**Hand-over after the visit: load carrier for the cabinet plant**

They push part stands by hand from store to line, and can't find people for it. They want a self-driving indoor load carrier with a lifting deck, which goes under a stand, carries it off and charges itself at a dock. With two sister plants and our dealers I see 300 sets a year, robot and dock.

**Stands (theirs, they stay)**
- Up to 300 kg laden. Centre of mass within 50 mm of the deck's middle and up to 400 mm above the deck.
- Underside 300 mm above the floor, 600 mm clear between the legs, top 600 mm long.
- To be raised at least 20 mm, in 5 s or less.

**Hall**
- Dry, smooth concrete, with hollows up to 10 mm deep and ramps of 1 in 20.
- It must turn on the spot within 1.1 m.
- 1 m/s on the straight, laden.
- The mezzanine's load plate leaves 135 kg for the robot itself.

**Duty**
- 12 hours on a charge, moving about a third of the time.
- Full again within 6 hours, with nobody present, from a 230 V socket.

**People**
- Staff walk the same aisles, so it has to meet ISO 3691-4. Hands will get near the deck.
- A touch screen that a standing person can use, but nothing higher than 1.4 m, so that truck drivers see over it.
- If it dies in an aisle, one person must be able to push it away, even with a flat battery.

**Money**
- Our cost for robot and dock should stay under 9,000 euros, with tooling spread over the first two years.

They have their own fitters, who want to change the battery and the motor electronics without taking the robot apart.

---

**What stands and aisles fix**

The deck must pass under 300 mm and lift 300 kg. I plan the robot at 120 kg of the 135 allowed, so the wheels see 420 kg. Between the legs there are 600 mm. I make the body 470 mm wide and 506 over the bumpers, which leaves 47 mm a side.

A screen for a standing person can't go under a stand, so it sits on a mast at the front and the robot backs in. The mast's back is 337 mm ahead of the middle. A centred stand reaches 300, so 37 mm remain.

The drive wheels stand at mid-length. With the axle 300 mm further back, the screen's corner would sweep a circle of about 1.56 m. From the middle it sweeps 0.97 m.

**Lifting from a low start**

Deck, posts and carrier weigh about 31 kg, so the lift raises 331 kg, or 3.25 kN. A scissor with 500 mm arms that starts 100 mm high needs 3.25 kN x 4.9 = 16 kN at its foot. Three upright 20 x 5 ball screws push straight up instead. They stand on a radius of 146 mm, so a load up to 73 mm off centre still presses on all three.

One motor turns all three through a central wheel of 120 teeth. That costs less than three controlled motors and can't let the deck tilt. It needs 3.25 kN x 5 mm / (2 pi x 0.85) = 3.0 N m and gives 4.5. At 180 rpm the 50 mm take 3.3 s. Its spring brake holds 6 N m against 2.6.

The nuts lift a carrier plate with six posts. Three of these run in bushes, and the nuts float by 0.3 mm, so side loads bypass the screws.

The deck is 10 mm steel, its top at 282 mm. A switch mat lies 4 mm under its rim and stops the lowering on a hand. Steel sags an estimated 1.2 mm at the ends. Aluminium of the same thickness would sag three times as much and nearly use up the gap.

**Grip that grows with the load**

Sprung drive wheels are the obvious choice. Springs that press the tyres down with 1,000 N would carry 85 % of the empty robot's 1,180 N and leave the castors almost nothing. So each side has a rocker on a 16 mm pin, with the drive wheel behind the pin and the front castor ahead of it. The frame stands on both pins and the rear castors. Laden, about 400 kg x 316/486 x 90/260 = 90 kg reaches the tyres, plus about 14 kg of the drives themselves: 1,020 N.

Castors with two narrow wheels each swivel more easily, because the wheels turn opposite ways. I estimate 70 to 88 N m to swivel all four from rest, against 103 that the tyres pass at a cautious friction of 0.5.

**Wheel drives in half the width**

Each drive is a 400 W motor with a 20:1 planetary reducer, short enough for both to stand on one line. It gives 1.25 N m x 20 x 0.93 = 23 N m. The ramp asks for 206 N and rolling for about 60 N, which is 10 N m a wheel. 3,000 rpm / 20 on 150 mm wheels gives 1.18 m/s.

A tyre sees at most about 1.2 kN, and up to 0.72 kN sideways if it slides, at a friction of 0.6. Two 6205 bearings, 15 mm apart, take this: 2.0 + 3.6 = 5.6 kN on the outer one, against a static rating of 7.8. The reducer carries torque only.

**What 300 a year and 9,000 euros allow**

- Frame, trays and rockers: S235, laser-cut, bent and welded. Pivot bores are reamed after welding.
- Shafts and gears: C45, turned and hobbed. Drive housings and hubs: turned 6061.
- Side covers: bent 3 mm aluminium, since their section is straight and a mould for each 518 mm side would serve only 300 pieces a year.
- End covers: rounded corners under a sloping shoulder, which simple bends don't give, so moulded ABS. One mould serves front and rear.
- Top cover: 2 mm aluminium, about 1.7 kg instead of 4.9 in steel.
- Mast and its back: two 6063 extrusions, which hide the cables.
- Head, screen bezel and dock housing: moulded.

Motors, reducers, brakes, ball screws, castors, battery, lidars, safety relay and computers are bought.

**Power, stopping and leads**

The battery holds 25.2 V x 60 Ah = 1,512 Wh. I reckon 80 W standing and 40 W of driving on average, so 12.6 h. The dock's charger gives 15 A through two sprung electrodes.

Two lidars look out of an 18 mm gap round the body. They, both stop buttons and the bumpers go to a safety relay, which cuts the torque of the drivers once they have braked. The mat goes there too, and stops only the lift. A controlled stop at 1.0 m/s2 takes 0.7 m plus the reaction. A latching switch opens the wheel brakes from a separate 20 Wh battery.

Heavy leads run in clips along a rail, clear of the rockers. Each drive's leads leave in a loop that follows its swing. Every kind of plug has its own shell.

**Building it and opening it**

The main plate comes first, with rear castors and jack. The guide plate finds its place on the posts before it is screwed tight. The rockers are built on the bench and pinned on, then trays, electronics and harness follow while the sides are open. Covers, mast, head and deck come last.

For service the robot is raised on four jack pads. The battery drops out and unplugs itself. The drivers hang 80 mm low on their leads.

**Check against the brief**

- 300 kg: lift and drives met. With the load 50 mm aft, swivelling the castors from rest takes up to 92 N m of the 92 available (estimate), so the pins must move nearer the drive wheels, and the nod below be worked out again, before this is tested.
- Stand: met. The deck passes with 18 mm to spare and raises it 32 mm, in 3.3 s.
- Hands near the deck: missed. As the deck rises, the 18 mm between it and the stand close on a hand lying there, and no mat stops it. Before release the deck's top needs a switch mat too, wherever fingers can reach under the stand, and pads that keep the stand off it; both must fit into the 8 mm that are left of the 18 when the stand's legs are in a 10 mm hollow. A 2 mm mat with 4 mm free over it, as under the rim, would leave 2 mm. Still to be worked out are whether that is enough, where the stands' undersides can rest on pads, and how the mat's lead follows the 50 mm of lift. The model has neither this mat nor the pads. The mast's back, too, closes to 37 mm on the stand's edge, where a hand needs 100. It must get a switch strip, which the model lacks, and the robot must back in slowly enough to stop within the strip's give: from 0.3 m/s it takes 45 mm.
- Load 400 mm up: the frame nods at 2.4 m/s2 if the load is 50 mm ahead, which is more than the tyres can brake at a friction of 0.6. It then stands on stop blocks after 4 degrees. To be tested.
- Hollows of 10 mm: met at the drive wheels, where the rocker turns at most 2.6 of its 4.3 degrees. Missed at the castors. The frame stands on four points, so over a hollow one rear castor can carry both shares: going astern 400 kg x 170/430 = 158 kg, and 193 kg with the load 50 mm aft, against a rating of 150. With the load 50 mm aside, one pin can get about 250 kg, and its front castor 250 x 170/260 = 163 kg. Frame twist will relieve some of this. It is the price of having no springs. Before release the castors must give way to ones rated well above 193 kg, once I have worked out what braking and the ramp add. Whether such castors fit into the same height and swivel room is still to be checked, and they may swivel harder, where the load 50 mm aft already leaves nothing over. The model still has the castors rated at 150 kg.
- Ramp: torque met. With the load aft it wants a friction of about 0.32. Braking downhill at 1.0 m/s2 wants 420 kg x 1.49 m/s2 - 60 N = 566 N, a friction of about 0.55, above the cautious 0.5. A gentler stop and the lidars' field for it are to be worked out, then tested.
- Turning room: met, 0.97 m.
- Speed: met, 1.18 m/s.
- Mass: met, 120 kg, and 4.5 kg for the dock.
- 12 hours: 12.6 by estimate, a thin margin, to be tested. A battery that has lost 5 % with age falls short, so it must be larger or the 80 W smaller. Driving laden without a pause gives about 7.
- Recharge in 6 hours: the robot stays awake in the dock and draws 80 W, about 3 A, so 60 Ah / 12 A = 5 h plus the slow end of the charge. A thin margin, to be tested. If that end outlasts the hour left, the charger must be stronger.
- Height: met, 1,270 mm, with the screen's middle at 1,158.
- ISO 3691-4: missed as long as the rising deck or the mast's back can crush a hand. The lidars also look out 205 to 223 mm up, over the standard's 200 mm test body lying on the floor. They must sit lower. All else is to be assessed and tested.
- Pushing with a flat battery: the brakes stay open for 40 minutes at 30 W. The push force is to be tested.
- Battery and driver change: met, both from below.
- 9,000 euros: not costed, so not shown. Parts, labour and tooling over 600 sets are to be added up before release. The single lift motor, the rockers without springs, bent side covers and the shared end-cover mould serve it.
- 300 a year: the processes chosen suit it. The assembly hours for six sets a week are to be worked out.

design.py (build123d, millimetres) builds the pieces and their assembly, and ends with product, the parts list, where each made piece names the folder of its shop programs. Its other words: bodies: what moves as one, the first standing still; joins: how the copies of a body hold; joints: a tree, each at 0 in the pose drawn; stops: copies that meet at the end of a range; couples: gears, screws, belts and cables; rolls: how it runs on the floor; cables: drawn only; order: each copy with the way it comes from, and how far; show: about six seconds of the product at work; along: threaded on before the wire is fixed; bends: pressed aside as the other moves; carries: the load of its use; yearly: how many are made in a year; spec: the ratings, loads, sizes and flows of such a product; drives: what moves each axis; tools: tool points with their payload; unit: two parts of one bought reducer or screw. Part 1 of 5:

FILE: design.py
"""Load carrier with lifting deck, on its charging dock. The mast stands at -x; the robot's left side is -y."""
from functools import cache
from math import acos, asin, atan2, cos, degrees, hypot, pi, radians, sin, sqrt, tan

from build123d import *


YEARLY = 300
SIDES = (-1, 1)  # left and right, or front and rear
QUARTERS = [(end, side) for end in SIDES for side in SIDES]
UP, DOWN, AHEAD, ASTERN = (0, 0, 1), (0, 0, -1), (-1, 0, 0), (1, 0, 0)
ON_BASE = (Align.CENTER, Align.CENTER, Align.MIN)
PITCH = {3: 0.5, 4: 0.7, 5: 0.8, 6: 1.0, 8: 1.25}
CLEAR = {3: 3.4, 4: 4.5, 5: 5.5, 6: 6.6, 8: 9.0}
LEAD_IN = 0.5

# Body: an oblong with cut and rounded corners
HALF_WIDTH, COVER_NOSE, PANEL_NOSE = 235, 377, 373
CORNER_X, CORNER_ANGLE, SIDE_R, NOSE_R = 296, 33, 90, 40
WALL, DRAFT, GAP, COVER_HOLE = 3, 0.6, 0.5, 5
FOOT_Z, COVER_Z, CREASE_Z, BODY_Z, SHOULDER = 32, 58.5, 172, 205, 33
SEAM_X, FLANGE_Y = 259.5, 168
PANEL_X, PANEL_Z, PANEL_R = 306, 164, 8
LOW_SCREW_Z, HIGH_SCREW_Z, SIDE_SCREW_X, LEG_SCREW_X = 68, 162, 251, 280
PANEL_LOW_Y, PANEL_HIGH_Y, CORNER_SCREW_X, PANEL_SCREW_Z = 88, 150, 333, 157
BUMPER_OUT, BUMPER_NOSE, BUMPER_H, BUMPER_R, BUMPER_X = 18, 366, 26, 9, 138
TAPE_T, TAPE_H = 3, 14  # switch strip behind the bumper
BUMPER_T, BUMPER_LIP, CLAMP_T, CLAMP_INSET, CLAMP_SIDE_X, CLAMP_NOSE_Y = 2.5, 17, 2, 11, (150, 225, 300, 354), (-88, 0, 88)  # its wall, and its lip under the tray
ARCH_Z, ARCH_R, ARCH_INNER_R, ARCH_PROUD, ARCH_Y, TRIM_SCREW = 85, 101, 81, 3, 222, (116, 45)
HATCH_X, HATCH_Z, HATCH_SIZE, DISH_X, DISH_D, DISH_DEPTH = 165, 116, (80, 80), 215, 26, 1.5
BAND_Z, BAND_H, BAND_TIP = (94, 110), 119, (188, 194, 201, 211)  # light band: heights, then y of kink, rise, lower and upper tip
GROOVE, LENS_T, SLOT, BAND_STRIP = 1.5, 2.5, (92, 7), (296, 10, 2)
SENSOR_X, SENSOR_Z, SENSOR_SIZE, SENSOR_PROUD, SENSOR_TILT = 328, 145, (30, 13), 4.5, 10
WINDOW_Z, WINDOW_SIZE = 79, (82, 18)
EYE_X, EYE_W, EYE_T, EYE_BOLTS, EYE_FOOT = -352, 70, 2, 45, 26  # depth camera's bracket
FRONT_STOP, FRONT_BUTTONS, FRONT_CAMERA = (-86, 134), [(86, 136), (61, 136)], (0, 143)
CONTACT_Z, CONTACT_SIZE, CONTACT_BOLTS = (82, 128), (120, 16, 6), 90  # charging plates
SLEEVE_D, SLEEVE_FLANGE = 7, (12, 1.5)  # brass sleeves take the current and the screws' pull through the plastic walls
SLEEVE_HOLE, SLEEVE_L = SLEEVE_D + 0.2, WALL + SLEEVE_FLANGE[1]
LIDAR_AT, LIDAR_D, LIDAR_HEAD_D, LIDAR_TOP, LIDAR_EARS, COLLAR_D = (305, -174), 52, 42, 223, [(-32, 0), (0, 32)], 62
FOOT_NOTCH = (336, 96)  # way for the mast foot through the end cover
COVER_POSTS, DIMPLE_D, DIMPLE_Z = [(326, side * 100) for side in SIDES], 10, 200  # sunk screws hold the end cover's top on posts

# Deck and the dark cover under it
DECK_Z, DECK_T, DECK_INSET, DECK_NOSE = 272, 10, 5, 380
NOTCH_X, NOTCH_W, DECK_WINDOW_X, DECK_WINDOW = -312, 186, -241, (92, 110)
DECK_SINK_D, DECK_BEVEL, POST_SPREAD = 21, 1.5, 40
LID_Z, LID_T, SKIRT_Z, SKIRT_INSET, SKIRT_NOSE = 264, 2, 223, 11, 381
SKIRT_END = 75
NECK_SIZE, NECK_R = (524, 344), 40  # guard round the jack
MAT_W, MAT_T, MAT_LEAD, MAT_HOLE_D = 24, 2, (-215, 67), 12  # switch mat under every edge of the deck

# Frame
PLATE_Z, PLATE_T, PLATE_INSET, PLATE_NOSE = 134, 8, 18, 382
PLATE_TOP = PLATE_Z + PLATE_T
COVER_POST_L = DIMPLE_Z - WALL - PLATE_TOP
PLATE_NOTCH, WHEEL_NOTCH = (334, 230), (136, 180)
RAIL_Y, RAIL_L, RAIL_H, RAIL_HUMP, RIB_X, RIB_H, RIB_T = 172, 520, 57, 150, 186, 28, 6
CLIP_X, CLIP_Z, CLIP_HOLE_D, CLIP_BORE, CLIP_WALL = (-140, 0, 110), 188, 6.5, 19, 1.2
PROPS, PROP_W = [(-1, y) for y in (-112, -60, 38, 118)] + [(1, y) for y in (-150, -66, 66, 150)], 12  # tongues that back the panels behind buttons, charging plates and the dock's stops
BRACKET_W, BRACKET_FOOT, BRACKET_H, STRAP_T = 16, 38, 27, 4
TRAY_T, TRAY_X, TRAY_NOTCH, CASTOR_HOLE_D = 4, 54, (92, 146), 148
TRAY_TOP, FLOOR_Z = FOOT_Z + TRAY_T, FOOT_Z - TRAY_T
# Battery and drivers come out downward, each through its bay: reach from the middle, and width
BATTERY_BAY, DRIVER_BAYS, BAY_LAP, BAY_GATE = (216, 360), [(200, 184), (256, 108)], 17, 76
SERVICE_DROP = 80  # so low the drivers hang on their leads, with every plug under the tray
DRIVER_BOLTS = [(x, side * y) for x, y in ((-70, 101), (-160, 101), (-264, 25)) for side in SIDES]
HOOP_TOP, HOOP_X, HOOP_NOTCH = 76, 104, (120, 68)
HANGER_D, HANGER_L, HANGER_X, HANGER_Y = 16, PLATE_Z - TRAY_TOP, (124, 215), 205
JACK_PAD, JACK_PAD_BORE = (44, 24), 14  # under the outer hangers: here the robot is lifted for work on battery and drivers
CASTOR_X, CASTOR_Y, CASTOR_D, CASTOR_W, CASTOR_H, TRAIL = 288, 135, 75, 15, 100, 28
FORK_W, TWIN_SPACER = 2 * CASTOR_W + 4, 1  # each castor has two wheels side by side, which turn opposite ways as it swivels
CASTOR_PLATE, CASTOR_BOLTS = (80, 70, 3), (64, 54)
STOOL_T, STOOL_W, STOOL_L = 6, 104, 84
CABLE_HOLES, CABLE_HOLE_D = [(x, side * y) for x, y in ((-165, 82), (218, 100)) for side in SIDES], 28
SERVICE_X, SERVICE_Y, SERVICE_W, SERVICE_T, SERVICE_STEP, SERVICE_TOP = 169, 215, 72, 2, 130, 155
ISOLATOR_AT, SOCKET_AT, RELEASE_AT = (154, 102), (190, 114), (190, 88)  # behind the hatch: battery isolator, charging socket and brake release
ISOLATOR = (38, 40, 32)
MAGNET_D, MAGNET_T, MAGNET_SPAN, MAGNET_Z = 10, 3, 36, 146

# Wheels; the drive's stations count from the robot's middle outward
WHEEL_D, TYRE_IN, TYRE_OUT, RIM_D = 150, 184, 220, 136
AXLE_Z = WHEEL_D / 2
TYRE_GROOVES = [(RIM_D, RIM_D - 4, 5, 5, z) for z in (194, 205)]  # in the knurled rim, filled by the tread
CAP_D, CAP_FLAT_D, CAP_OUT, CAP_BOLTS, CAP_SEAT = 144, 118, 232, 126, 222.5
# Drive
DRIVE_D, RATIO = 86, 20
HOOD_IN, ENCODER_IN, BRAKE_IN, SHIELD_IN, MOTOR_IN, STACK_IN, STACK_OUT = 7, 9, 22, 54, 64, 75, 93
MOTOR_WALL, REDUCER_IN, SUN_OUT, ARM_IN, ARM_OUT, HUB_BEARING, HUB_WEB = 100, 110, 137, 154, 164, 170, 210
STATOR_D, STATOR_BORE, ROTOR_D, ROTOR_BORE, SHAFT_D = 70, 51, 49.8, 40, 10
BRAKE_D, BRAKE_BOLTS, ENCODER_D, ENCODER_BOLTS = 76, 62, 44, 34
SHIELD_BOLTS, MOTOR_BOLTS, REDUCER_BOLTS, MOTOR_PILOT = 78, 46, 74, 32
STUB_D, HUB_BORE, HUB_POCKET, HUB_FLANGE = 19, 26, 116, 8
# The hub is piloted on the axle's flange and bolted to it: six M6 at 8 kN each hold 150 N m by friction, against 60 at the drive's peak
AXLE_FLANGE_D, AXLE_FLANGE_IN, AXLE_END, HUB_BOLTS, RUNNING_GAP = 56, 206, 213, 42, 1.5
MOTOR_LEAD_D, MOTOR_SLOT, HOOD_SLOT, HOOD_SLOT_IN, HOOD_SEAL_T = 9, (14, 9.5), 10, 11, 3  # the leads are laid into open slots, with their plugs on
B6000, B6205, B6805, B3202 = (10, 26, 8), (25, 52, 15), (25, 37, 7), (15, 35, 15.9)
SEAT_PRESS, BUSH_PRESS, SEAL, WAVE_T = 0.02, 0.06, (32, 42, 4), 1  # interference of outer rings and of bushes; lip seal; wave spring as fitted
HUB_FACE, HOUSING_END, REDUCER_END = HUB_BEARING + 2 * B6205[2], AXLE_FLANGE_IN - RUNNING_GAP, HUB_BEARING - 2.5
# Keys to DIN 6885: width, length, depth in the shaft, and where their middle lies
SUN_KEY, BRAKE_KEY, STUB_KEY, PINION_KEY = (3, 12, 1.8, 120), (3, 10, 1.8, 47), (6, 20, 3.5, 151), (5, 12, 3, 160.5)
# Rockers. Each shares the load on its pivot between a drive wheel and the front castor of its side,
# and the frame stands on the pivots and the rear castors. The pivots lie as far forward as the grip allows that swivels the castors in a turn on the spot.
# Overloaded at the front, the frame nods 4 degrees and then stands on the stop blocks
PIVOT_X, PIN_D, BOSS_D, BOSS_IN, BOSS_OUT, BUSH = -170, 16, 30, 114, 168, (18, 12, 24, 1)
LUG_T, LUG_W, LUG_IN, LUG_OUT = 8, 44, 112.5, 169.5
ARM_D, ARM_Y, ARM_T, ARM_NOSE, ARM_TOE, ARM_KEEL = 88, (ARM_IN + ARM_OUT) / 2, ARM_OUT - ARM_IN, -244, 13, (-208, -28)
CASTOR_PAD_X, CASTOR_PAD_W, CASTOR_PAD_T, CASTOR_PAD_FORK = -330, 76, 12, (50, 26, 30)
STOP_BLOCK = (16, 30, 10)
BUFFER_D, BUFFER_STUD, BUFFER_X, BUFFER_H, PAD_BUFFER_X, PAD_BUFFER_H = 20, 6, -82, 8, -316, 15  # over the arm, and over the castor pad

# Three-screw jack
STROKE, MODULE, WHEEL_TEETH, PINION_TEETH, BACKLASH, GEAR_Z, GEAR_T = 50, 2, 120, 26, 0.4, 156, 12
JACK_R = MODULE * (WHEEL_TEETH + PINION_TEETH) / 2
SPOKE_HOLE_D, SPOKE_CIRCLE, STUB_BOLTS = 56, 140, 36
JACK_ANGLES, LIFT_MOTOR_ANGLE = (0, 120, 240), 180
SCREW_D, SCREW_LEAD, SCREW_TOP, JOURNAL_D, THRUST_Z = 20, 5, 262, 15, 137
NUT_Z, NUT_D, NUT_L, NUT_FLANGE_D, NUT_FLANGE_T, NUT_FLATS, NUT_BOLTS = 170, 36, 42, 58, 10, 44, 47
CUP_D, CUP_FLANGE_D, CUP_FLANGE_T, CUP_BOLTS, CUP_LIP_D = 42, 66, 6, 54, 30
CUP_TOP, CAP_TOP = PLATE_TOP + CUP_FLANGE_T, GEAR_Z - 1
CLOCK_PIN, CLOCK_PIN_TOP, CUP_PIN, STUB_PIN = (3, 16), PLATE_TOP + 10, (CUP_BOLTS / 2, 0), (-STUB_BOLTS / 2, 0)
CARRIER_Z, CARRIER_T, CARRIER_HOLE_D, CARRIER_REACH, CARRIER_R = NUT_Z + NUT_FLANGE_T, 10, 150, (JACK_R + 26, 46), 40
POST_D, POST_SPIGOT, POST_THREAD, POST_WASHER, GUIDE_T, GUIDE_BUSH = 20, (12, 6), 18, (8.4, 18, 4), 6, (23, 16.5, 30, 1.5)
GUIDE_Z, GUIDE_SIZE = LID_Z - GUIDE_T, (372, 334)
PILLARS, PILLAR_D = [(x, side * y) for x, y in ((70, 119), (-138, 75)) for side in SIDES], 16  # each stands beside a top stop and takes its thrust
LID_SCREWS = [(-150, -60), (-150, 60), (105, -85), (105, 85)]
GEARBOX, GEARBOX_BOLTS, GEARBOX_PILOT, LIFT_MOTOR = (72, 50), (32, 60), 32, (56, 130)
LIMIT_X, LIMIT_Y, LIMIT_W, LIMIT_D = -140, -50, 24, 12
REST_AT, TOP_STOPS = (135, 56), [(x, side * y) for x, y in ((58, 100), (-115, 75)) for side in SIDES]  # screws that end the stroke, set and locked by nuts

# Mast and head
MAST_W, MAST_FRONT, MAST_CENTRE, MAST_JOINT, MAST_BACK, MAST_TOP = 165, -388, -352, -349, -337, 1020
MAST_SCREW_Y, MAST_SCREW_Z, HEAD_SCREW_Z, MAST_CAMERA_Z = 39, (248, 297), 996, 903
PAD_X, PAD_W, SPOT_X, LIP_Y, LIP_T, BACK_T = -377, 16, -380.5, 67, 7, 2.5  # inside the mast
BACK_SCREW_Y, BACK_SCREW_Z, BACK_HEAD_Z = 73.5, (330, 650, 970), (1125, 1205)
FOOT_X, FOOT_SIZE, FOOT_T, FOOT_BOLTS = -300, (64, 150), 8, (42, 124)
GUSSET_T, GUSSET_TOP, GUSSET_UNDER = 10, 325, 232
COUPLER_X, COUPLER = -362, (22, 64, 26)  # the head's cables plug in here, behind the mast's back
HEAD_TOP, CHIN_Z, CHEEK_Z, CHIN_ANGLE, FLARE_Z, FLARE_Y, BROW, CASE_R, ROOF_X = 1249, 1030, 1050, 35, 1222, 160, 10, 8, -385
BEZEL_T, BEZEL_BOSSES, ROOM_Z, HEAD_BOSS_Z, HEAD_BRACKET_T = 19, [(side * 119, v) for v in (-80, 88) for side in SIDES], 1110, 1037, 5
SCREEN_AT, SCREEN_TILT, SCREEN_SIZE, SCREEN_T, GLASS, PANEL_BODY = (-438.5, 0, 1158), 20, (250, 172), 22, (244, 166, 2), (229, 149, 7)
TOP_STOP, TOP_START, TOP_CAMERA, KEY_AT = (-376, -62), (-372, 52), (-369, -3), (-379, 1155)
BROW_LIGHT, TAIL_LIGHT_T, CHIN_CAMERA, CHIN_RUN, CHIN_SINK, CHIN_BOLTS = (112, 12, 3), 8, (64, 18, 16), 40, 3.5, 44
SCOOP_D, SCOOP_X = 16, MAST_FRONT - 9  # relief under the chin's window, which lets the camera see the floor along the mast

# Dock
DOCK_X, DOCK_BACK, DOCK_HOOD, DOCK_STEP, DOCK_W, DOCK_H, DOCK_R, DOCK_BEVEL, DOCK_FOOT = 402, 516, 530, 165, 366, 284, 40, 10, 3
DOCK_LIGHT, DOCK_WINDOW, DOCK_WINDOW_Z = (86, 10, 3), (318, 72, 2), 228
INLET_AT, INLET_HOLE, ROCKER_AT, ROCKER_HOLE = (488, 58), (27.5, 20), (452, 52), (22, 30)
DOCK_POSTS = [(y, z) for z in (100, 140) for y in (-150, 150)]
DOCK_STOP_D, DOCK_STOP_L, DOCK_STOP_SEAT = 20, DOCK_X - PANEL_NOSE - 2, 8  # they stop the robot 2 mm past its place, long before the electrodes yield
DOCK_SHEET, LEAF_T, LEAF_W, LEAF_SPAN, LEAF_CROWN, LEAF_FEET, LEAF_FREE = 1.5, 0.8, 20, 170, 70, (14, 30), 5

# Bought units: length, width, height, then x, y, z and heading of their base
BATTERY, BATTERY_X, BATTERY_BOLTS = (150, 356, 96), 131, [(x, side * 187) for x in (104, 170) for side in SIDES]
MATE_AT, MATE_NOSE, MATE_BOLTS = (198, 40), (10, 44, 12), 48  # the battery plugs itself in as it is pushed up
UNITS = {
    "Wheel driver": (150, 90, 31, -108, 0, FOOT_Z, 90),
    "Lift driver": (80, 50, 24, -215, 0, FOOT_Z, 90),
    "Contactor": (50, 44, 56, 257, 0, TRAY_TOP, 90),
    "Main fuse": (100, 40, 20, 319, 0, TRAY_TOP, 90),
    "Computer": (140, 84, 40, 286, 0, PLATE_TOP, 90),
    "Ethernet switch": (56, 40, 22, 275, 122, PLATE_TOP, 0),
    "Safety relay": (76, 56, 24, -232, 122, PLATE_TOP, 90),
    "Converter": (60, 56, 24, -232, -122, PLATE_TOP, 90),
    "Release unit": (70, 54, 28, -294, -150, PLATE_TOP, 90),
}
SPEAKER, SPEAKER_AT = (48, 30, 20), (165, 198)
CHARGER, CHARGER_Z, EAR, EAR_T = (200, 100, 60), 90, 10, 2
BOARD_AT, BOARD_SIZE, BOARD_T, STANDOFF = (-230, 0), (66, 140), 1.6, 8
BOARD_HOLES = [(x, y) for x in (-28, 28) for y in (-65, 0, 65)]
# The board's connectors, by what they serve
BOARD_PORTS = {label: (x, y) for x, labels in ((-26, ("supply", "front band", "key", "pause", "right sensor", "relay")), (26, ("low limit", "high limit", "rear band", "debug", "computer", "drivers")))
               for label, y in zip(labels, (-50, -32, -14, 14, 32, 50))} | {"left sensor": (-16, -18), "standby": (-16, 32), "battery": (16, 54)}
# Each kind of plug and its shell, by the last word of its socket's name; none mates with another kind's socket
PLUGS = {"signal": ("Plug", (9, 7)), "plus": ("Power plug", (12, 12)), "minus": ("Return plug", (14, 10)), "motor": ("Motor plug", (20, 12)), "charge": ("Charge plug", (16, 8)),
         "24V": ("Supply plug", (10, 10)), "12V": ("Small supply plug", (8, 8)), "LAN": ("Network plug", (12, 8)), "USB": ("USB plug", (12, 6)), "antenna": ("Antenna plug", (4, 4))}
PLUG_IN, PLUG_OUT, SCREEN_BOX = 6, 7, (110, 44, 12)
STRIP_HOLE, EARTH_STUD, TOOTHED_T, NUT_M4 = (76, TRAY_TOP + TAPE_H / 2), (-128, 40), 0.5, (4, 7, 3.2)


# ---------------------------------------------------------------- places and features

def polar(r, angle):
    return r * cos(radians(angle)), r * sin(radians(angle))


def circle_of(d, count, start=0):
    return [polar(d / 2, start + 360 * k / count) for k in range(count)]


def grid(size, centre=(0, 0)):
    return [(centre[0] + a * size[0] / 2, centre[1] + b * size[1] / 2) for a, b in QUARTERS]


def moved(points, place):
    return [tuple((place * Pos(*p)).position)[:2] for p in points]


def facing(point, out, across=None):
    """A place whose z points along out."""
    return Plane(point, x_dir=across, z_dir=out).location


def rod(d, z0, z1, at=(0, 0), mode=Mode.ADD):
    with Locations((*at, min(z0, z1))):
        Cylinder(d / 2, abs(z1 - z0), align=ON_BASE, mode=mode)


def block(x, y, z, mode=Mode.ADD):
    with Locations((min(x), min(y), min(z))):
        Box(abs(x[1] - x[0]), abs(y[1] - y[0]), abs(z[1] - z[0]), align=Align.MIN, mode=mode)


def drill(d, depth, places, above=0):
    """Holes that go in against the z of each place."""
    with Locations(*[place * Pos(0, 0, -depth) for place in places]):
        Cylinder(d / 2, depth + above, align=ON_BASE, mode=Mode.SUBTRACT)


def tap_blind(m, depth, places):
    """Thread, three pitches of core hole, and the drill's point."""
    core, end = m - PITCH[m], depth + 3 * PITCH[m]
    drill(m, depth, places)
    drill(core, end, places)
    with Locations(*[place * Pos(0, 0, -end) * Rot(180, 0, 0) for place in places]):
        Cone(core / 2, 0, core / 2 / tan(radians(59)), align=ON_BASE, mode=Mode.SUBTRACT)


def countersink(d, places, angle=90):
    with Locations(*[place * Rot(180, 0, 0) for place in places]):
        Cone(d / 2, 0, d / 2 / tan(radians(angle / 2)), align=ON_BASE, mode=Mode.SUBTRACT)


def on_top(points, z):
    return [Pos(x, y, z) for x, y in points]


def at_z(*heights):
    return [Pos(0, 0, z) for z in heights]


def from_below(points, z):
    return [facing((x, y, z), DOWN) for x, y in points]


def holes(d, points):
    """Round holes in the sketch in hand."""
    with Locations(*points):
        Circle(d / 2, mode=Mode.SUBTRACT)


def polygon(points, radii=None, plane=Plane.XY):
    with BuildSketch() as shape:
        with BuildLine():
            Polyline(*points, close=True)
        make_face()
        for point, r in zip(points, radii or []):
            if r:
                fillet(shape.vertices().sort_by_distance(point)[0], r)
    return plane * shape.sketch.face()


def oblong(size, r, plane=Plane.XY):
    with BuildSketch() as shape:
        RectangleRounded(size[0], size[1], r)
    return plane * shape.sketch.face()


def lathe_outline(steps, bores=()):
    """Radius and z round a turned piece. Steps and bores are (diameter, from z, to z); open corners get a lead-in."""
    inner = [(d / 2, z) for d, *ends in bores for z in ends] or [(0, steps[0][1]), (0, steps[-1][2])]
    corners = [(d / 2, z) for d, *ends in steps for z in ends] + inner[::-1]
    out = []
    for a, b, c in zip(corners[-1:] + corners, corners, corners[1:] + corners[:1]):
        u, v = Vector(a) - Vector(b), Vector(c) - Vector(b)
        square = abs(u.dot(v)) < 1e-6 and v.cross(u).Z > 0 and min(u.length, v.length) > 2.5 * LEAD_IN
        out += [tuple(Vector(b) + w.normalized() * LEAD_IN)[:2] for w in (u, v)] if square and b[0] else [b]
    return out


def turned(steps, bores=()):
    return polygon(lathe_outline(steps, bores), plane=Plane.XZ)


def keyway(key, shaft_d):
    """A round-ended seat on the +x side of a shaft along z."""
    width, length, depth, z = key
    with BuildSketch() as seat:
        SlotOverall(length, width)
    extrude(Plane((shaft_d / 2 - depth, 0, z), UP, ASTERN) * seat.sketch.face(), depth, mode=Mode.SUBTRACT)


def keyslot_top(key, shaft_d):
    return shaft_d / 2 - key[2] + key[0] + 0.2


def keyslot(key, shaft_d, z0, z1):
    block((0, keyslot_top(key, shaft_d)), (-key[0] / 2, key[0] / 2), (z0, z1), Mode.SUBTRACT)


def folded(corners, t, radii, plane=Plane.XY):
    """Section of a bent sheet that lies on the left of the line through its corners; radii are inside the bends."""
    line = [Vector(p) for p in corners]
    ways = [(b - a).normalized() for a, b in zip(line, line[1:])]
    lefts = [Vector(-w.Y, w.X) for w in ways]
    mitres = [lefts[0], *((a + b) / (1 + a.dot(b)) for a, b in zip(lefts, lefts[1:])), lefts[-1]]
    to_left = [a.cross(b).Z > 0 for a, b in zip(ways, ways[1:])]
    near = [0, *(r + t * left for r, left in zip(radii, to_left)), 0]
    far = [0, *(r + t * (not left) for r, left in zip(radii, to_left)), 0]
    points = line + [p + m * t for p, m in zip(line, mitres)][::-1]
    return polygon([(p.X, p.Y) for p in points], near + far[::-1], plane)


def corner(inset, nose):
    """The two ends of a cut corner, so far inside the body's wall: at the nose, then at the side."""
    s, c = sin(radians(CORNER_ANGLE)), cos(radians(CORNER_ANGLE))
    reach = CORNER_X * s + HALF_WIDTH * c - inset
    x, y = nose - inset, HALF_WIDTH - inset
    return (x, (reach - x * s) / c), ((reach - y * c) / s, y)


def plan(inset, z, nose=PANEL_NOSE):
    a, b = corner(inset, nose)
    half = [(a[0], -a[1]), a, b, (-b[0], b[1])]
    radii = [NOSE_R - inset] * 2 + [SIDE_R - inset] * 2
    return polygon(half + [(-x, -y) for x, y in half], radii * 2, Plane.XY.offset(z))


def on_wall(x, side, z, out=0):
    """A place on the side wall, its rounding or the cut corner, at the +x end."""
    start = CORNER_X - SIDE_R * tan(radians(CORNER_ANGLE / 2))
    turn = min(asin(min(max(x - start, 0) / SIDE_R, 1)), radians(CORNER_ANGLE))
    y = HALF_WIDTH - SIDE_R * (1 - cos(turn)) - max(x - start - SIDE_R * sin(turn), 0) * tan(turn)
    return facing((x, side * y, z), (sin(turn), side * cos(turn), 0), UP) * Pos(0, 0, out)


def on_nose(y, z, out=0):
    return facing((PANEL_NOSE + out, y, z), ASTERN, (0, 1, 0))


def lean(length):
    return length * tan(radians(DRAFT))


def boss(d, length, places, draft=1, mode=Mode.ADD):
    """Drafted studs that end at each place."""
    with Locations(*[place * Rot(180, 0, 0) for place in places]):
        Cone(d / 2, d / 2 + draft * lean(length), length, align=ON_BASE, mode=mode)


def on_roof(at):
    return facing((*at, HEAD_TOP - lean(at[0] - ROOF_X)), (lean(1), 0, 1))


def on_cheek(side, x, z):
    return facing((x, side * (MAST_W / 2 + lean(MAST_JOINT - x)), z), (lean(1), side, 0), UP)


def gear_outline(teeth, z):
    """Involute teeth of 20 degrees, one of them on +x."""
    r = MODULE * teeth / 2
    base, root, tip = r * cos(radians(20)), r - 1.25 * MODULE, r + MODULE
    involute = lambda at: degrees(tan(acos(base / at)) - acos(base / at))
    half = lambda at: degrees((pi * MODULE - BACKLASH) / (4 * r)) + involute(r) - involute(at)
    start = max(base, root + 0.35 * MODULE)
    toe = half(start) + degrees(0.25 * MODULE / root)
    with BuildSketch() as shape:
        with BuildLine():
            for k in range(teeth):
                a, after = 360 * k / teeth, 360 * (k + 1) / teeth
                for way in SIDES:
                    Line(polar(root, a + way * toe), polar(start, a + way * half(start)))
                    ThreePointArc(*[polar(at, a + way * half(at)) for at in (start, r - 0.2 * MODULE, tip)])
                Line(polar(tip, a - half(tip)), polar(tip, a + half(tip)))
                Line(polar(root, a + toe), polar(root, after - toe))
        make_face()
    return Plane.XY.offset(z) * shape.sketch.face()


ENDS = [Rot(0, 0, 180), Location()]  # what is drawn at +x stands at the front, then at the rear
DRIVES = [facing((0, 0, AXLE_Z), (0, side, 0), ASTERN) for side in SIDES]
JACKS = [Pos(*polar(JACK_R, a)) * Rot(0, 0, a) for a in JACK_ANGLES]
LIFT_MOTOR_AT = Pos(*polar(JACK_R, LIFT_MOTOR_ANGLE)) * Rot(0, 0, LIFT_MOTOR_ANGLE)
IN_MESH = Rot(0, 0, 180 / PINION_TEETH)
JACK_POINTS = [polar(JACK_R, a) for a in JACK_ANGLES]
POSTS = [p for jack in JACKS for p in moved([(0, -POST_SPREAD), (0, POST_SPREAD)], jack)]
GUIDED = POSTS[::2]
CUP_SCREWS = [p for jack in JACKS for p in moved(circle_of(CUP_BOLTS, 4, 45), jack)]
NUT_SCREWS = [p for jack in JACKS for p in moved(circle_of(NUT_BOLTS, 4, 45), jack)]
GEARBOX_SCREWS = moved(grid(GEARBOX_BOLTS), LIFT_MOTOR_AT)
LIMIT_SCREWS = [(LIMIT_X - 18, LIMIT_Y), (LIMIT_X - 32, LIMIT_Y)]
LIMIT_Z = [CARRIER_Z + CARRIER_T / 2 + rise for rise in (0, STROKE)]
CASTORS = [(end * CASTOR_X, side * CASTOR_Y) for end, side in QUARTERS]
HANGERS = [(end * x, side * HANGER_Y) for end in SIDES for x in HANGER_X for side in SIDES]
LIDARS = [end * Pos(*LIDAR_AT, PLATE_TOP) for end in ENDS]
LIDAR_SCREWS = [p for lidar in LIDARS for p in moved(LIDAR_EARS, lidar)]
FOOT_SCREWS = grid(FOOT_BOLTS, (FOOT_X, 0))
BUFFERS, PAD_BUFFERS = ([(x, side * ARM_Y) for side in SIDES] for x in (BUFFER_X, PAD_BUFFER_X))
CLOCK_PINS = [p for jack in JACKS for p in moved([CUP_PIN], jack)] + [STUB_PIN]
COVER_POST_POINTS = [p for end in ENDS for p in moved(COVER_POSTS, end)]
MATE_SCREWS = [(MATE_AT[0], MATE_AT[1] + side * MATE_BOLTS / 2) for side in SIDES]
COUPLER_SCREWS = [(COUPLER_X, side * MAST_SCREW_Y) for side in SIDES]
RESTS = [p for a in JACK_ANGLES for p in moved([REST_AT], Rot(0, 0, a))]
BOARD_POSTS = moved(BOARD_HOLES, Pos(*BOARD_AT))
SPEAKERS = [Pos(SPEAKER_AT[0], side * SPEAKER_AT[1], PLATE_TOP) * Rot(0, 0, 90 - 90 * side) for side in SIDES]
UNIT_AT = {name: Pos(*u[3:6]) * Rot(0, 0, u[6]) for name, u in UNITS.items()}
EYE_SCREWS = [(EYE_X + 17, side * EYE_BOLTS / 2) for side in SIDES]


def ears(length):
    return [(side * (length + EAR) / 2, 0) for side in SIDES]


def unit_screws(z):
    points = [p for name, u in UNITS.items() if u[5] == z for p in moved(ears(u[0]), UNIT_AT[name])]
    return points + [p for place in SPEAKERS if z == PLATE_TOP for p in moved(ears(SPEAKER[0]), place)]


LEG_SCREWS = [on_wall(LEG_SCREW_X, side, LOW_SCREW_Z) for side in SIDES]
CLAMP_SCREWS = [tuple(on_wall(x, side, 0, -CLAMP_INSET).position)[:2] for x in CLAMP_SIDE_X for side in SIDES] + [(PANEL_NOSE - CLAMP_INSET, y) for y in CLAMP_NOSE_Y]
CORNER_SCREWS = [on_wall(CORNER_SCREW_X, side, LOW_SCREW_Z) for side in SIDES]
PANEL_LOW_SCREWS = [on_nose(side * PANEL_LOW_Y, LOW_SCREW_Z) for side in SIDES] + CORNER_SCREWS
PANEL_HIGH_SCREWS = [on_nose(side * PANEL_HIGH_Y, PANEL_SCREW_Z) for side in SIDES]
CONTACT_SEATS = [on_nose(side * CONTACT_BOLTS / 2, z) for z in CONTACT_Z for side in SIDES]
SENSORS = [on_wall(SENSOR_X, side, SENSOR_Z) * Rot(0, 0, -45 * side) for side in SIDES]
SCREEN = Plane(SCREEN_AT, (0, -1, 0), (-cos(radians(SCREEN_TILT)), 0, sin(radians(SCREEN_TILT))))
SCREEN_TOP = SCREEN.from_local_coords((0, SCREEN_SIZE[1] / 2))
BROW_AT = Plane(SCREEN_TOP + Vector(1, 0, 1) * BROW / 2, (0, -1, 0), (-1, 0, 1))
KEEL = Plane((MAST_FRONT, 0, CHIN_Z), (-cos(radians(CHIN_ANGLE)), 0, sin(radians(CHIN_ANGLE))), (-sin(radians(CHIN_ANGLE)), 0, -cos(radians(CHIN_ANGLE))))
CHIN_AT = KEEL.location * Pos(CHIN_RUN, 0, 0)
BACK_FOOT, BACK_TOP = LID_Z + LID_T + GAP, HEAD_TOP - WALL - TAIL_LIGHT_T - GAP
BROW_DEPTH = BROW * sqrt(2) * sin(radians(45 - SCREEN_TILT))
ROOF = Plane((ROOF_X, 0, HEAD_TOP), (0, 1, 0), (lean(1), 0, 1))
DOCK_BROW = Plane((DOCK_X + DOCK_BEVEL / 2, 0, DOCK_H - DOCK_BEVEL / 2 - lean(DOCK_HOOD - DOCK_X - DOCK_BEVEL)), (0, -1, 0), (-1, 0, 1))
DOCK_PLATE_X = DOCK_X + WALL + HANGER_L


def sockets(labels, first, step, out=UP, across=None):
    """A row of sockets, each named after what it serves."""
    return {label: facing(Vector(first) + Vector(step) * k, out, across) for k, label in enumerate(labels)}


def plug_for(label):
    return PLUGS.get(label.split()[-1], PLUGS["signal"])


def on_unit(name, dx, dy, dz=None):
    _, _, height, x, y, z, _ = UNITS[name]
    return x + dx, y + dy, z + (dz or height)


def on_screen_box(labels, v):
    return {label: SCREEN.location * facing((-40 + 20 * k, v, -GLASS[2] - PANEL_BODY[2] - SCREEN_BOX[2]), DOWN) for k, label in enumerate(labels)}


ACROSS, ALONG = (lambda pitch: (0, pitch, 0)), (lambda pitch: (pitch, 0, 0))
CHARGER_X, CHARGER_TOP = DOCK_PLATE_X - CHARGER[2], CHARGER_Z + CHARGER[1] / 2
SOCKETS = {
    "Main fuse": sockets(("drive plus", "drive minus", "plus", "minus"), on_unit("Main fuse", -11, -14), ACROSS(18))
    | sockets(("socket charge", "converter 24V"), on_unit("Main fuse", 9, -40), ACROSS(18)) | sockets(("plates charge",), on_unit("Main fuse", 9, 30), ACROSS(0)),
    "Isolator": sockets(("fuse plus", "battery plus"), (ISOLATOR_AT[0] - 9, SERVICE_T + 20 - SERVICE_Y, ISOLATOR_AT[1] - ISOLATOR[1] / 2), ALONG(18), DOWN),
    "Contactor": sockets(("plus",), on_unit("Contactor", 22, -14, 48.5), ACROSS(0), ASTERN) | sockets(("drive plus",), on_unit("Contactor", -10, -25, 44), ACROSS(0), (0, -1, 0))
    | sockets(("coil",), on_unit("Contactor", -22, 14, 34), ACROSS(0), AHEAD),
    "Wheel driver": sockets(("drive plus", "drive minus"), on_unit("Wheel driver", -45, -66, 16), ACROSS(16), AHEAD)
    | {label: place for side, name in zip(SIDES, ("left", "right"))
       for label, place in sockets((f"{name} encoder", f"{name} brake"), on_unit("Wheel driver", 13, side * 24), ACROSS(side * 16)).items()}
    | sockets(("left motor", "right motor"), on_unit("Wheel driver", -35, -52), ACROSS(104), UP, ACROSS(1))
    | sockets(("lift 24V", "lift"), on_unit("Wheel driver", -45, -20, 13), ACROSS(40), AHEAD)
    | sockets(("release", "logic 24V"), on_unit("Wheel driver", -14, -75, 18), ALONG(-16), (0, -1, 0)) | sockets(("board", "relay", "speed"), on_unit("Wheel driver", -10, 75, 18), ALONG(-13), (0, 1, 0)),
    "Lift driver": sockets(("supply 24V", "link"), on_unit("Lift driver", 25, -20, 13), ACROSS(40), ASTERN) | sockets(("motor",), on_unit("Lift driver", 12, 30), ACROSS(0))
    | sockets(("relay",), on_unit("Lift driver", 15, 40, 13), ACROSS(0), (0, 1, 0)),
    "Release unit": sockets(("switch", "supply 24V", "brakes", "relay"), on_unit("Release unit", 14, -21), ACROSS(14)),
    "Converter": sockets(("supply 24V", "release 24V", "drivers 24V", "relay 24V"), on_unit("Converter", 12, -21), ACROSS(14))
    | sockets(("computer 12V", "panel 12V", "board 12V"), on_unit("Converter", -12, -18), ACROSS(18)),
    "Safety relay": sockets(("board", "release", "front stop", "front strip", "front lidar"), on_unit("Safety relay", -16, -28), ACROSS(14))
    | sockets(("supply 24V", "top stop", "reset", "rear lidar", "rear strip"), on_unit("Safety relay", 0, -28), ACROSS(14))
    | sockets(("lift", "drivers", "speed", "mat", "coil"), on_unit("Safety relay", 16, -28), ACROSS(14)),
    "Computer": sockets(("left speaker", "camera USB", "board", "right speaker"), on_unit("Computer", -42, -40, 20), ACROSS(20), AHEAD) | sockets(("switch LAN",), on_unit("Computer", -42, 60, 20), ACROSS(0), AHEAD)
    | sockets(("lidar LAN", "supply 12V", "depth camera USB", "left sensor"), on_unit("Computer", -30, -70, 20), ALONG(20), (0, -1, 0))
    | sockets(("switch 12V", "right sensor"), on_unit("Computer", 0, 70, 20), ALONG(30), (0, 1, 0)),
    "Ethernet switch": sockets(("computer LAN", "supply 12V"), on_unit("Ethernet switch", -15, -10), ALONG(28)) | sockets(("panel LAN", "lidar LAN"), on_unit("Ethernet switch", -15, 10), ALONG(28)),
    "Mast coupler": sockets(("stop", "supply 12V", "key", "switch LAN", "reset"), (COUPLER_X, -24, GUSSET_TOP + EAR_T), ACROSS(12)),
    "Screen": on_screen_box(("antenna", "start", "brow", "top camera USB", "tail"), 10) | on_screen_box(("switch LAN", "mast camera USB", "chin camera USB", "supply 12V"), -10),
    "Charger": sockets(("electrodes charge",), (CHARGER_X, 40, sum(CONTACT_Z) / 2), ACROSS(0), AHEAD, UP) | sockets(("light",), (CHARGER_X + 20, 0, CHARGER_TOP), ACROSS(0)),
}


# ---------------------------------------------------------------- covers

def body_skin(wall, z0):
    """The orange body so far under its surface: drafted wall, shoulder, top, and the collar of one lidar."""
    crease, top, ease = CREASE_Z - wall * tan(pi / 8), BODY_Z - wall, wall * tan(pi / 8)
    with BuildPart() as skin:
        loft([plan(wall + lean(z0 - HOOP_TOP), z0, COVER_NOSE), plan(wall + lean(crease - HOOP_TOP), crease, COVER_NOSE), plan(SHOULDER + ease, top, COVER_NOSE)], ruled=True)
        with Locations((*LIDAR_AT, CREASE_Z + 4)):
            Cone(COLLAR_D / 2 - wall + 0.5, COLLAR_D / 2 - wall, top - CREASE_Z - 4, align=ON_BASE)
    return skin.part


def panel_opening(gap):
    """The dark panel's outline as seen from the side, so much smaller than its opening."""
    x, z = PANEL_X + gap, PANEL_Z - gap
    side = polygon([(x - lean(z), 0), (500, 0), (500, z), (x, z)], [0, 0, 0, PANEL_R - gap], Plane.XZ)
    return extrude(side, 300, both=True, mode=Mode.PRIVATE)


@cache
def end_cover_moulding():
    with BuildPart() as cover:
        add(body_skin(0, COVER_Z))
        add(body_skin(WALL, COVER_Z - 1), mode=Mode.SUBTRACT)
        split(bisect_by=Plane((SEAM_X, 0, COVER_Z), z_dir=(1, 0, -lean(1))))
        add(panel_opening(0), mode=Mode.SUBTRACT)
        drill(LIDAR_HEAD_D + 4, WALL, [Pos(*LIDAR_AT, BODY_Z)])
        boss(DIMPLE_D + 5, BODY_Z - DIMPLE_Z + 1, from_below(COVER_POSTS, DIMPLE_Z - WALL))
        boss(DIMPLE_D, BODY_Z - DIMPLE_Z, from_below(COVER_POSTS, DIMPLE_Z), mode=Mode.SUBTRACT)
        extrude(oblong((2 * FOOT_NOTCH[0], FOOT_NOTCH[1]), 6, Plane.XY.offset(BODY_Z - WALL)), WALL, mode=Mode.SUBTRACT)
    return cover.part


def make_end_cover():
    with BuildPart() as cover:
        add(end_cover_moulding())
        drill(COVER_HOLE, 5, LEG_SCREWS + on_top(COVER_POSTS, DIMPLE_Z), 1)
    return cover.part


def make_notch_cover():
    """Shuts the rear end cover's notch, which no mast stands in"""
    with BuildPart() as cover:
        extrude(oblong((FOOT_NOTCH[0] - SEAM_X + 2, FOOT_NOTCH[1] + 12), 4), LID_T)
    return cover.part


SIDE_COVER_FOLD = ([(HALF_WIDTH, COVER_Z), (HALF_WIDTH, CREASE_Z), (HALF_WIDTH - SHOULDER, BODY_Z), (FLANGE_Y, BODY_Z)], WALL, [4, 4], Plane.YZ)


def side_cover(hatch):
    with BuildPart() as cover:
        extrude(folded(*SIDE_COVER_FOLD), SEAM_X - GAP, both=True)
        with BuildSketch(Plane.XZ.offset(-HALF_WIDTH)):
            with Locations((0, ARCH_Z - ARCH_R)):
                SlotCenterToCenter(2 * ARCH_R, 2 * (ARCH_INNER_R + WALL) - GAP, rotation=90)
            with Locations(*[(end * SIDE_SCREW_X, z) for end in SIDES for z in (LOW_SCREW_Z, HIGH_SCREW_Z)]):
                Circle(COVER_HOLE / 2)
            if hatch:
                with Locations((-HATCH_X, HATCH_Z)):
                    RectangleRounded(*HATCH_SIZE, 5)
        extrude(amount=WALL, mode=Mode.SUBTRACT)
        if hatch:  # a finger dish at its rear edge
            drill(DISH_D, DISH_DEPTH, [facing((-DISH_X, HALF_WIDTH, HATCH_Z), (0, 1, 0))])
    return cover.part


def make_left_cover():
    return side_cover(True)


def make_right_cover():
    return side_cover(False)


def make_hatch():
    """Steel, so that the two magnets behind it hold it whichever way round it lies. Pressed at its lower edge it tips out, and a finger takes it at the cover's dish."""
    with BuildPart() as hatch:
        extrude(oblong([size - 2 * GAP for size in HATCH_SIZE], 5 - GAP), WALL)
    return hatch.part


def band_prism(gap):
    """The light band as seen from the end: level, then rising to a slanted tip at each corner."""
    (low, high), (kink, rise, toe, tip) = BAND_Z, BAND_TIP
    half = [(toe - 2 * gap, low + gap), (tip - 2 * gap, BAND_H - gap), (rise + gap, BAND_H - gap), (kink + gap, high - gap)]
    return extrude(polygon(half + [(-y, z) for y, z in half[::-1]], plane=Plane.YZ), 400, dir=ASTERN, mode=Mode.PRIVATE)


def nose_shell(outer, inner, z0, z1):
    with BuildPart() as shell:
        extrude(plan(outer, z0), z1 - z0, dir=UP)
        extrude(plan(inner, z0), z1 - z0, dir=UP, mode=Mode.SUBTRACT)
    return shell.part


@cache
def end_panel():
    with BuildPart() as panel:
        add(nose_shell(0, WALL, COVER_Z, PANEL_Z))
        add(panel_opening(GAP), mode=Mode.INTERSECT)
        add(nose_shell(-1, GROOVE, COVER_Z, PANEL_Z) & band_prism(0), mode=Mode.SUBTRACT)
        for k in (-1, 0, 1):  # the LEDs shine through three slots
            extrude(oblong(SLOT, 3, Plane(on_nose(k * (SLOT[0] + 8), sum(BAND_Z) / 2))), -WALL, mode=Mode.SUBTRACT)
        drill(COVER_HOLE, WALL, PANEL_LOW_SCREWS + PANEL_HIGH_SCREWS)
        drill(8.2, WALL, SENSORS)
    return panel.part


def make_front_panel():
    """Drawn at +x like the rear one, so y is turned round."""
    with BuildPart() as panel:
        add(end_panel())
        drill(16.2, WALL, [on_nose(-y, z) for y, z in (FRONT_STOP, *FRONT_BUTTONS)])
        drill(12.2, WALL, [on_nose(-FRONT_CAMERA[0], FRONT_CAMERA[1])])
        extrude(oblong(WINDOW_SIZE, 5, Plane(on_nose(0, WINDOW_Z))), -WALL, mode=Mode.SUBTRACT)
    return panel.part


def make_rear_panel():
    with BuildPart() as panel:
        add(end_panel())
        drill(SLEEVE_HOLE, WALL, CONTACT_SEATS)
    return panel.part


@cache
def make_light_band():
    with BuildPart() as band:
        add(nose_shell(GROOVE - LENS_T, GROOVE, COVER_Z, PANEL_Z))
        add(band_prism(0.2), mode=Mode.INTERSECT)
    return band.part


def make_charging_plate():
    with BuildPart() as plate:
        with BuildSketch():
            RectangleRounded(*CONTACT_SIZE[:2], 4)
            holes(4, [(side * CONTACT_BOLTS / 2, 0) for side in SIDES])
        extrude(amount=CONTACT_SIZE[2])
    return plate.part

def bumper_body(wall):
    """The bumper so far under its surface."""
    with BuildPart() as body:
        extrude(plan(wall - BUMPER_OUT, FOOT_Z - BUMPER_T + wall, BUMPER_NOSE), BUMPER_H + BUMPER_T - 2 * wall, dir=UP)
        fillet(body.edges().filter_by(Plane.XY), BUMPER_R - wall)
    return body.part


def clamp_outline(z, inset):
    """The tray's rim from so far inside the body's wall, as far as the castors leave it."""
    with BuildSketch() as rim:
        add(plan(inset, 0))
        add(plan(BUMPER_LIP, 0), mode=Mode.SUBTRACT)
        holes(CASTOR_HOLE_D, CASTORS)
        holes(CLEAR[4], CLAMP_SCREWS)
        split(bisect_by=Plane.YZ.offset(BUMPER_X))
    return Plane.XY.offset(z) * rim.sketch.face()


@cache
def make_bumper():
    """A hollow shell. Its lip is clamped under the tray and its upper flange glued to the hoop; the rib inside presses the switch strip, then buckles."""
    top, tape = FOOT_Z + BUMPER_H, TRAY_TOP + TAPE_H / 2
    with BuildPart() as bumper:
        add(bumper_body(0))
        with BuildPart(mode=Mode.SUBTRACT):
            add(bumper_body(BUMPER_T))
            extrude(plan(-BUMPER_OUT, tape - BUMPER_T / 2), BUMPER_T, dir=UP, mode=Mode.SUBTRACT)
            extrude(plan(WALL - TAPE_T - GAP, FOOT_Z), TRAY_T + TAPE_H, dir=UP)
            extrude(plan(WALL - BUMPER_T, TRAY_TOP + TAPE_H + GAP), BUMPER_H, dir=UP, mode=Mode.SUBTRACT)
        extrude(plan(WALL, FLOOR_Z), top - FLOOR_Z, dir=UP, mode=Mode.SUBTRACT)
        split(bisect_by=Plane.YZ.offset(BUMPER_X))
        extrude(clamp_outline(FOOT_Z, WALL), BUMPER_T, dir=DOWN)
    return bumper.part


def make_clamp_strip():
    """Squeezes the bumper's lip by a fifth"""
    with BuildPart() as strip:
        extrude(clamp_outline(0, WALL), CLAMP_T, dir=UP)
    return strip.part


def make_switch_strip():
    with BuildPart() as strip:
        add(nose_shell(WALL - TAPE_T, WALL, TRAY_TOP, TRAY_TOP + TAPE_H))
        split(bisect_by=Plane.YZ.offset(BUMPER_X + 2))
    return strip.part


def arch(r, y0, y1):
    with BuildSketch() as shape:
        with Locations((0, ARCH_Z - ARCH_R)):
            SlotCenterToCenter(2 * ARCH_R, 2 * r, rotation=90)
    return extrude(Plane.XZ.offset(-y0) * shape.sketch.face(), y1 - y0, dir=(0, 1, 0), mode=Mode.PRIVATE)


def make_arch_trim():
    face, hoop, end, top = HALF_WIDTH + ARCH_PROUD, HALF_WIDTH - WALL, BUMPER_X - GAP, FOOT_Z + BUMPER_H
    with BuildPart() as trim:
        add(arch(ARCH_R, ARCH_Y, face))
        chamfer(trim.faces().sort_by(Axis.Y)[-1].edges(), 1.5)
        body = [(0, COVER_Z - GAP), (HALF_WIDTH, COVER_Z - GAP), (HALF_WIDTH, CREASE_Z), (HALF_WIDTH - SHOULDER, BODY_Z), (0, BODY_Z)]
        extrude(polygon(body, plane=Plane.YZ), ARCH_R, both=True, mode=Mode.SUBTRACT)
        add(arch(ARCH_INNER_R + WALL - GAP, ARCH_Y, HALF_WIDTH))
        for way in SIDES:  # the feet swell to meet the bumpers
            foot = [(ARCH_R - 4, hoop), (end, hoop), (end, HALF_WIDTH + BUMPER_OUT - 3), (end - 10, HALF_WIDTH + BUMPER_OUT - 3), (ARCH_R, face), (ARCH_R - 4, face)]
            extrude(polygon([(way * x, y) for x, y in foot], plane=Plane.XY.offset(FOOT_Z)), BUMPER_H, dir=UP)
            block((way * (ARCH_INNER_R + WALL), way * end), (0, hoop), (0, top), Mode.SUBTRACT)
        add(arch(ARCH_INNER_R, 0, face + 1), mode=Mode.SUBTRACT)
        split(bisect_by=Plane.XY.offset(FOOT_Z))
        seats = [facing((way * TRIM_SCREW[0], face, TRIM_SCREW[1]), (0, 1, 0)) for way in SIDES]
        drill(CLEAR[4], face - hoop, seats)
        drill(9, 0, seats, BUMPER_OUT)
    return trim.part


def make_deck():
    with BuildPart() as deck:
        with BuildSketch():
            add(plan(DECK_INSET, 0, DECK_NOSE))
            with Locations((NOTCH_X - 100, 0)):
                RectangleRounded(200, NOTCH_W, 5, mode=Mode.SUBTRACT)
            with Locations((DECK_WINDOW_X, 0)):
                RectangleRounded(*DECK_WINDOW, 5, mode=Mode.SUBTRACT)
            holes(CLEAR[8], POSTS)
        extrude(amount=DECK_T)
        chamfer(deck.faces().sort_by(Axis.Z)[-1].outer_wire().edges(), DECK_BEVEL)
        countersink(DECK_SINK_D, on_top(POSTS, DECK_T))
    return deck.part


def make_lid():
    with BuildPart() as lid:
        with BuildSketch():
            add(plan(SKIRT_INSET, 0, SKIRT_NOSE))
            back, half = MAST_JOINT + 1, MAST_W / 2 + 1
            side = [(back, half), (MAST_CENTRE - 8, half), (MAST_CENTRE - 16, SKIRT_END), (MAST_FRONT, SKIRT_END)]
            add(polygon([(x, -y) for x, y in side[::-1]] + side), mode=Mode.SUBTRACT)
            holes(GUIDE_BUSH[2] + 3, POSTS)
            holes(CLEAR[4], LID_SCREWS)
            holes(MAT_HOLE_D, [MAT_LEAD])
        extrude(amount=LID_T)
    return lid.part


def skirt_fold():
    a, b = corner(SKIRT_INSET, SKIRT_NOSE)
    radii = [r - SKIRT_INSET - LID_T for r in (NOSE_R, SIDE_R, SIDE_R, NOSE_R)]
    return [(a[0], 0), a, b, (-b[0], b[1]), (-a[0], a[1]), (-a[0], SKIRT_END)], LID_T, radii, Plane.XY


def make_skirt():
    with BuildPart() as skirt:
        extrude(folded(*skirt_fold()), (LID_Z - SKIRT_Z) / 2, both=True)
    return skirt.part


NECK_FOLD = ([(NECK_SIZE[0] / 2, 0), (NECK_SIZE[0] / 2, NECK_SIZE[1] / 2), (-NECK_SIZE[0] / 2, NECK_SIZE[1] / 2), (-NECK_SIZE[0] / 2, 0)], LID_T, [NECK_R] * 2, Plane.XY)


def make_neck():
    with BuildPart() as neck:
        extrude(folded(*NECK_FOLD), LID_Z - BODY_Z - 1, dir=UP)
    return neck.part


# ---------------------------------------------------------------- mast and head

def mast_outline(z, wall=0, ahead=0, back=MAST_JOINT, keel=0, swell=0):
    """Half an ellipse in front of two flat sides; in the chin it lies further ahead, and its keel still further."""
    x, half = MAST_CENTRE - ahead, MAST_W / 2 - wall
    with BuildSketch() as shape:
        with BuildLine():
            EllipticalCenterArc((x, 0), MAST_CENTRE - MAST_FRONT - wall + keel, half + swell, start_angle=90, arc_size=180)
            Polyline((x, -half - swell), (back, -half), (back, half), (x, half + swell))
        make_face()
    return Plane.XY.offset(z) * shape.sketch.face()


def mast_section():
    with BuildSketch() as section:
        add(mast_outline(0, WALL, back=MAST_JOINT + 1))
        with Locations(*[(PAD_X - 10, side * MAST_SCREW_Y) for side in SIDES]):
            Rectangle(20, PAD_W, mode=Mode.SUBTRACT)
        with Locations(*[(MAST_JOINT - LIP_T + 10, side * (LIP_Y + 10)) for side in SIDES], (MAST_FRONT + WALL + GAP - 10, 0)):
            Rectangle(20, 20, mode=Mode.SUBTRACT)
    return (mast_outline(0) - section.sketch).face()


MAST_SCREWS = [facing((SPOT_X, side * MAST_SCREW_Y, z), AHEAD) for z in (*MAST_SCREW_Z, HEAD_SCREW_Z) for side in SIDES]
MAST_CAMERA = facing((MAST_FRONT + GAP, 0, MAST_CAMERA_Z), AHEAD)


def back_screws(x, heights):
    return [facing((x, side * BACK_SCREW_Y, z), ASTERN) for z in heights for side in SIDES]


def make_mast():
    with BuildPart() as mast:
        extrude(Plane.XY.offset(SKIRT_Z) * mast_section(), MAST_TOP - SKIRT_Z, dir=UP)
        drill(CLEAR[5], PAD_X - SPOT_X, MAST_SCREWS)
        drill(11, 0, MAST_SCREWS, 8)
        drill(12.2, WALL, [MAST_CAMERA])
        drill(17, 0, [MAST_CAMERA], 2)
        drill(4, LIP_T + 1, back_screws(MAST_JOINT, BACK_SCREW_Z))
    return mast.part


def back_section():
    side = [(MAST_BACK - BACK_T, LIP_Y), (MAST_JOINT, LIP_Y), (MAST_JOINT, MAST_W / 2), (MAST_BACK, MAST_W / 2)]
    return polygon(side + [(x, -y) for x, y in side[::-1]], [3, 0.5, 0.5, 3, 3, 0.5, 0.5, 3])


def make_mast_back():
    with BuildPart() as back:
        extrude(Plane.XY.offset(BACK_FOOT) * back_section(), BACK_TOP - BACK_FOOT, dir=UP)
        seats = back_screws(MAST_BACK - BACK_T, BACK_SCREW_Z + BACK_HEAD_Z)
        drill(CLEAR[4], MAST_BACK - MAST_JOINT, seats)
        drill(8.5, 0, seats, BACK_T)
    return back.part


def case_outline(depth, wall=0):
    """The screen's case so far behind the glass; its top follows the brow, then the roof."""
    brow, tilt, inset = radians(45 - SCREEN_TILT), radians(SCREEN_TILT), wall - lean(depth)
    top = min(SCREEN_SIZE[1] / 2 + (depth * cos(brow) - wall) / sin(brow), (HEAD_TOP - SCREEN_AT[2] + depth * sin(tilt) - wall) / cos(tilt))
    half, low = SCREEN_SIZE[0] / 2 - inset, inset - SCREEN_SIZE[1] / 2
    return polygon([(-half, low), (half, low), (half, top), (-half, top)], [CASE_R - inset] * 4, Plane.XY.offset(-depth))


def case_body(wall, front, back):
    with BuildPart() as body:
        loft([case_outline(depth, wall) for depth in (front, BROW_DEPTH + 0.75 * wall, back)], ruled=True)
    return body.part


def brow_slot():
    """The LEDs shine through it"""
    return extrude(oblong((60, 3.2), 1, Plane((0, SCREEN.to_local_coords(BROW_AT.origin).Y - GAP, 0))), -BEZEL_T / 2, taper=1, mode=Mode.PRIVATE)


def make_bezel():
    seats = from_below(BEZEL_BOSSES, -BEZEL_T)
    with BuildPart() as bezel:
        add(case_body(0, 0, BEZEL_T))
        add(case_body(WALL, 2 * GLASS[2], BEZEL_T + 1), mode=Mode.SUBTRACT)
        boss(7.5, BEZEL_T - 2 * GLASS[2], seats)
        drill(4, 5.5, seats)
        with Locations(*[seat * Rot(180, 0, 0) for seat in seats]):
            Cone(1.95, 1.6, BEZEL_T - 2 * GLASS[2], align=ON_BASE, mode=Mode.SUBTRACT)
        extrude(oblong((GLASS[0] + 0.6, GLASS[1] + 0.6), 5.3), -GLASS[2], mode=Mode.SUBTRACT)
        extrude(oblong((PANEL_BODY[0] + 3, PANEL_BODY[1] + 3), 3), -2 * GLASS[2], mode=Mode.SUBTRACT)
        add(brow_slot(), mode=Mode.SUBTRACT)
    return bezel.part
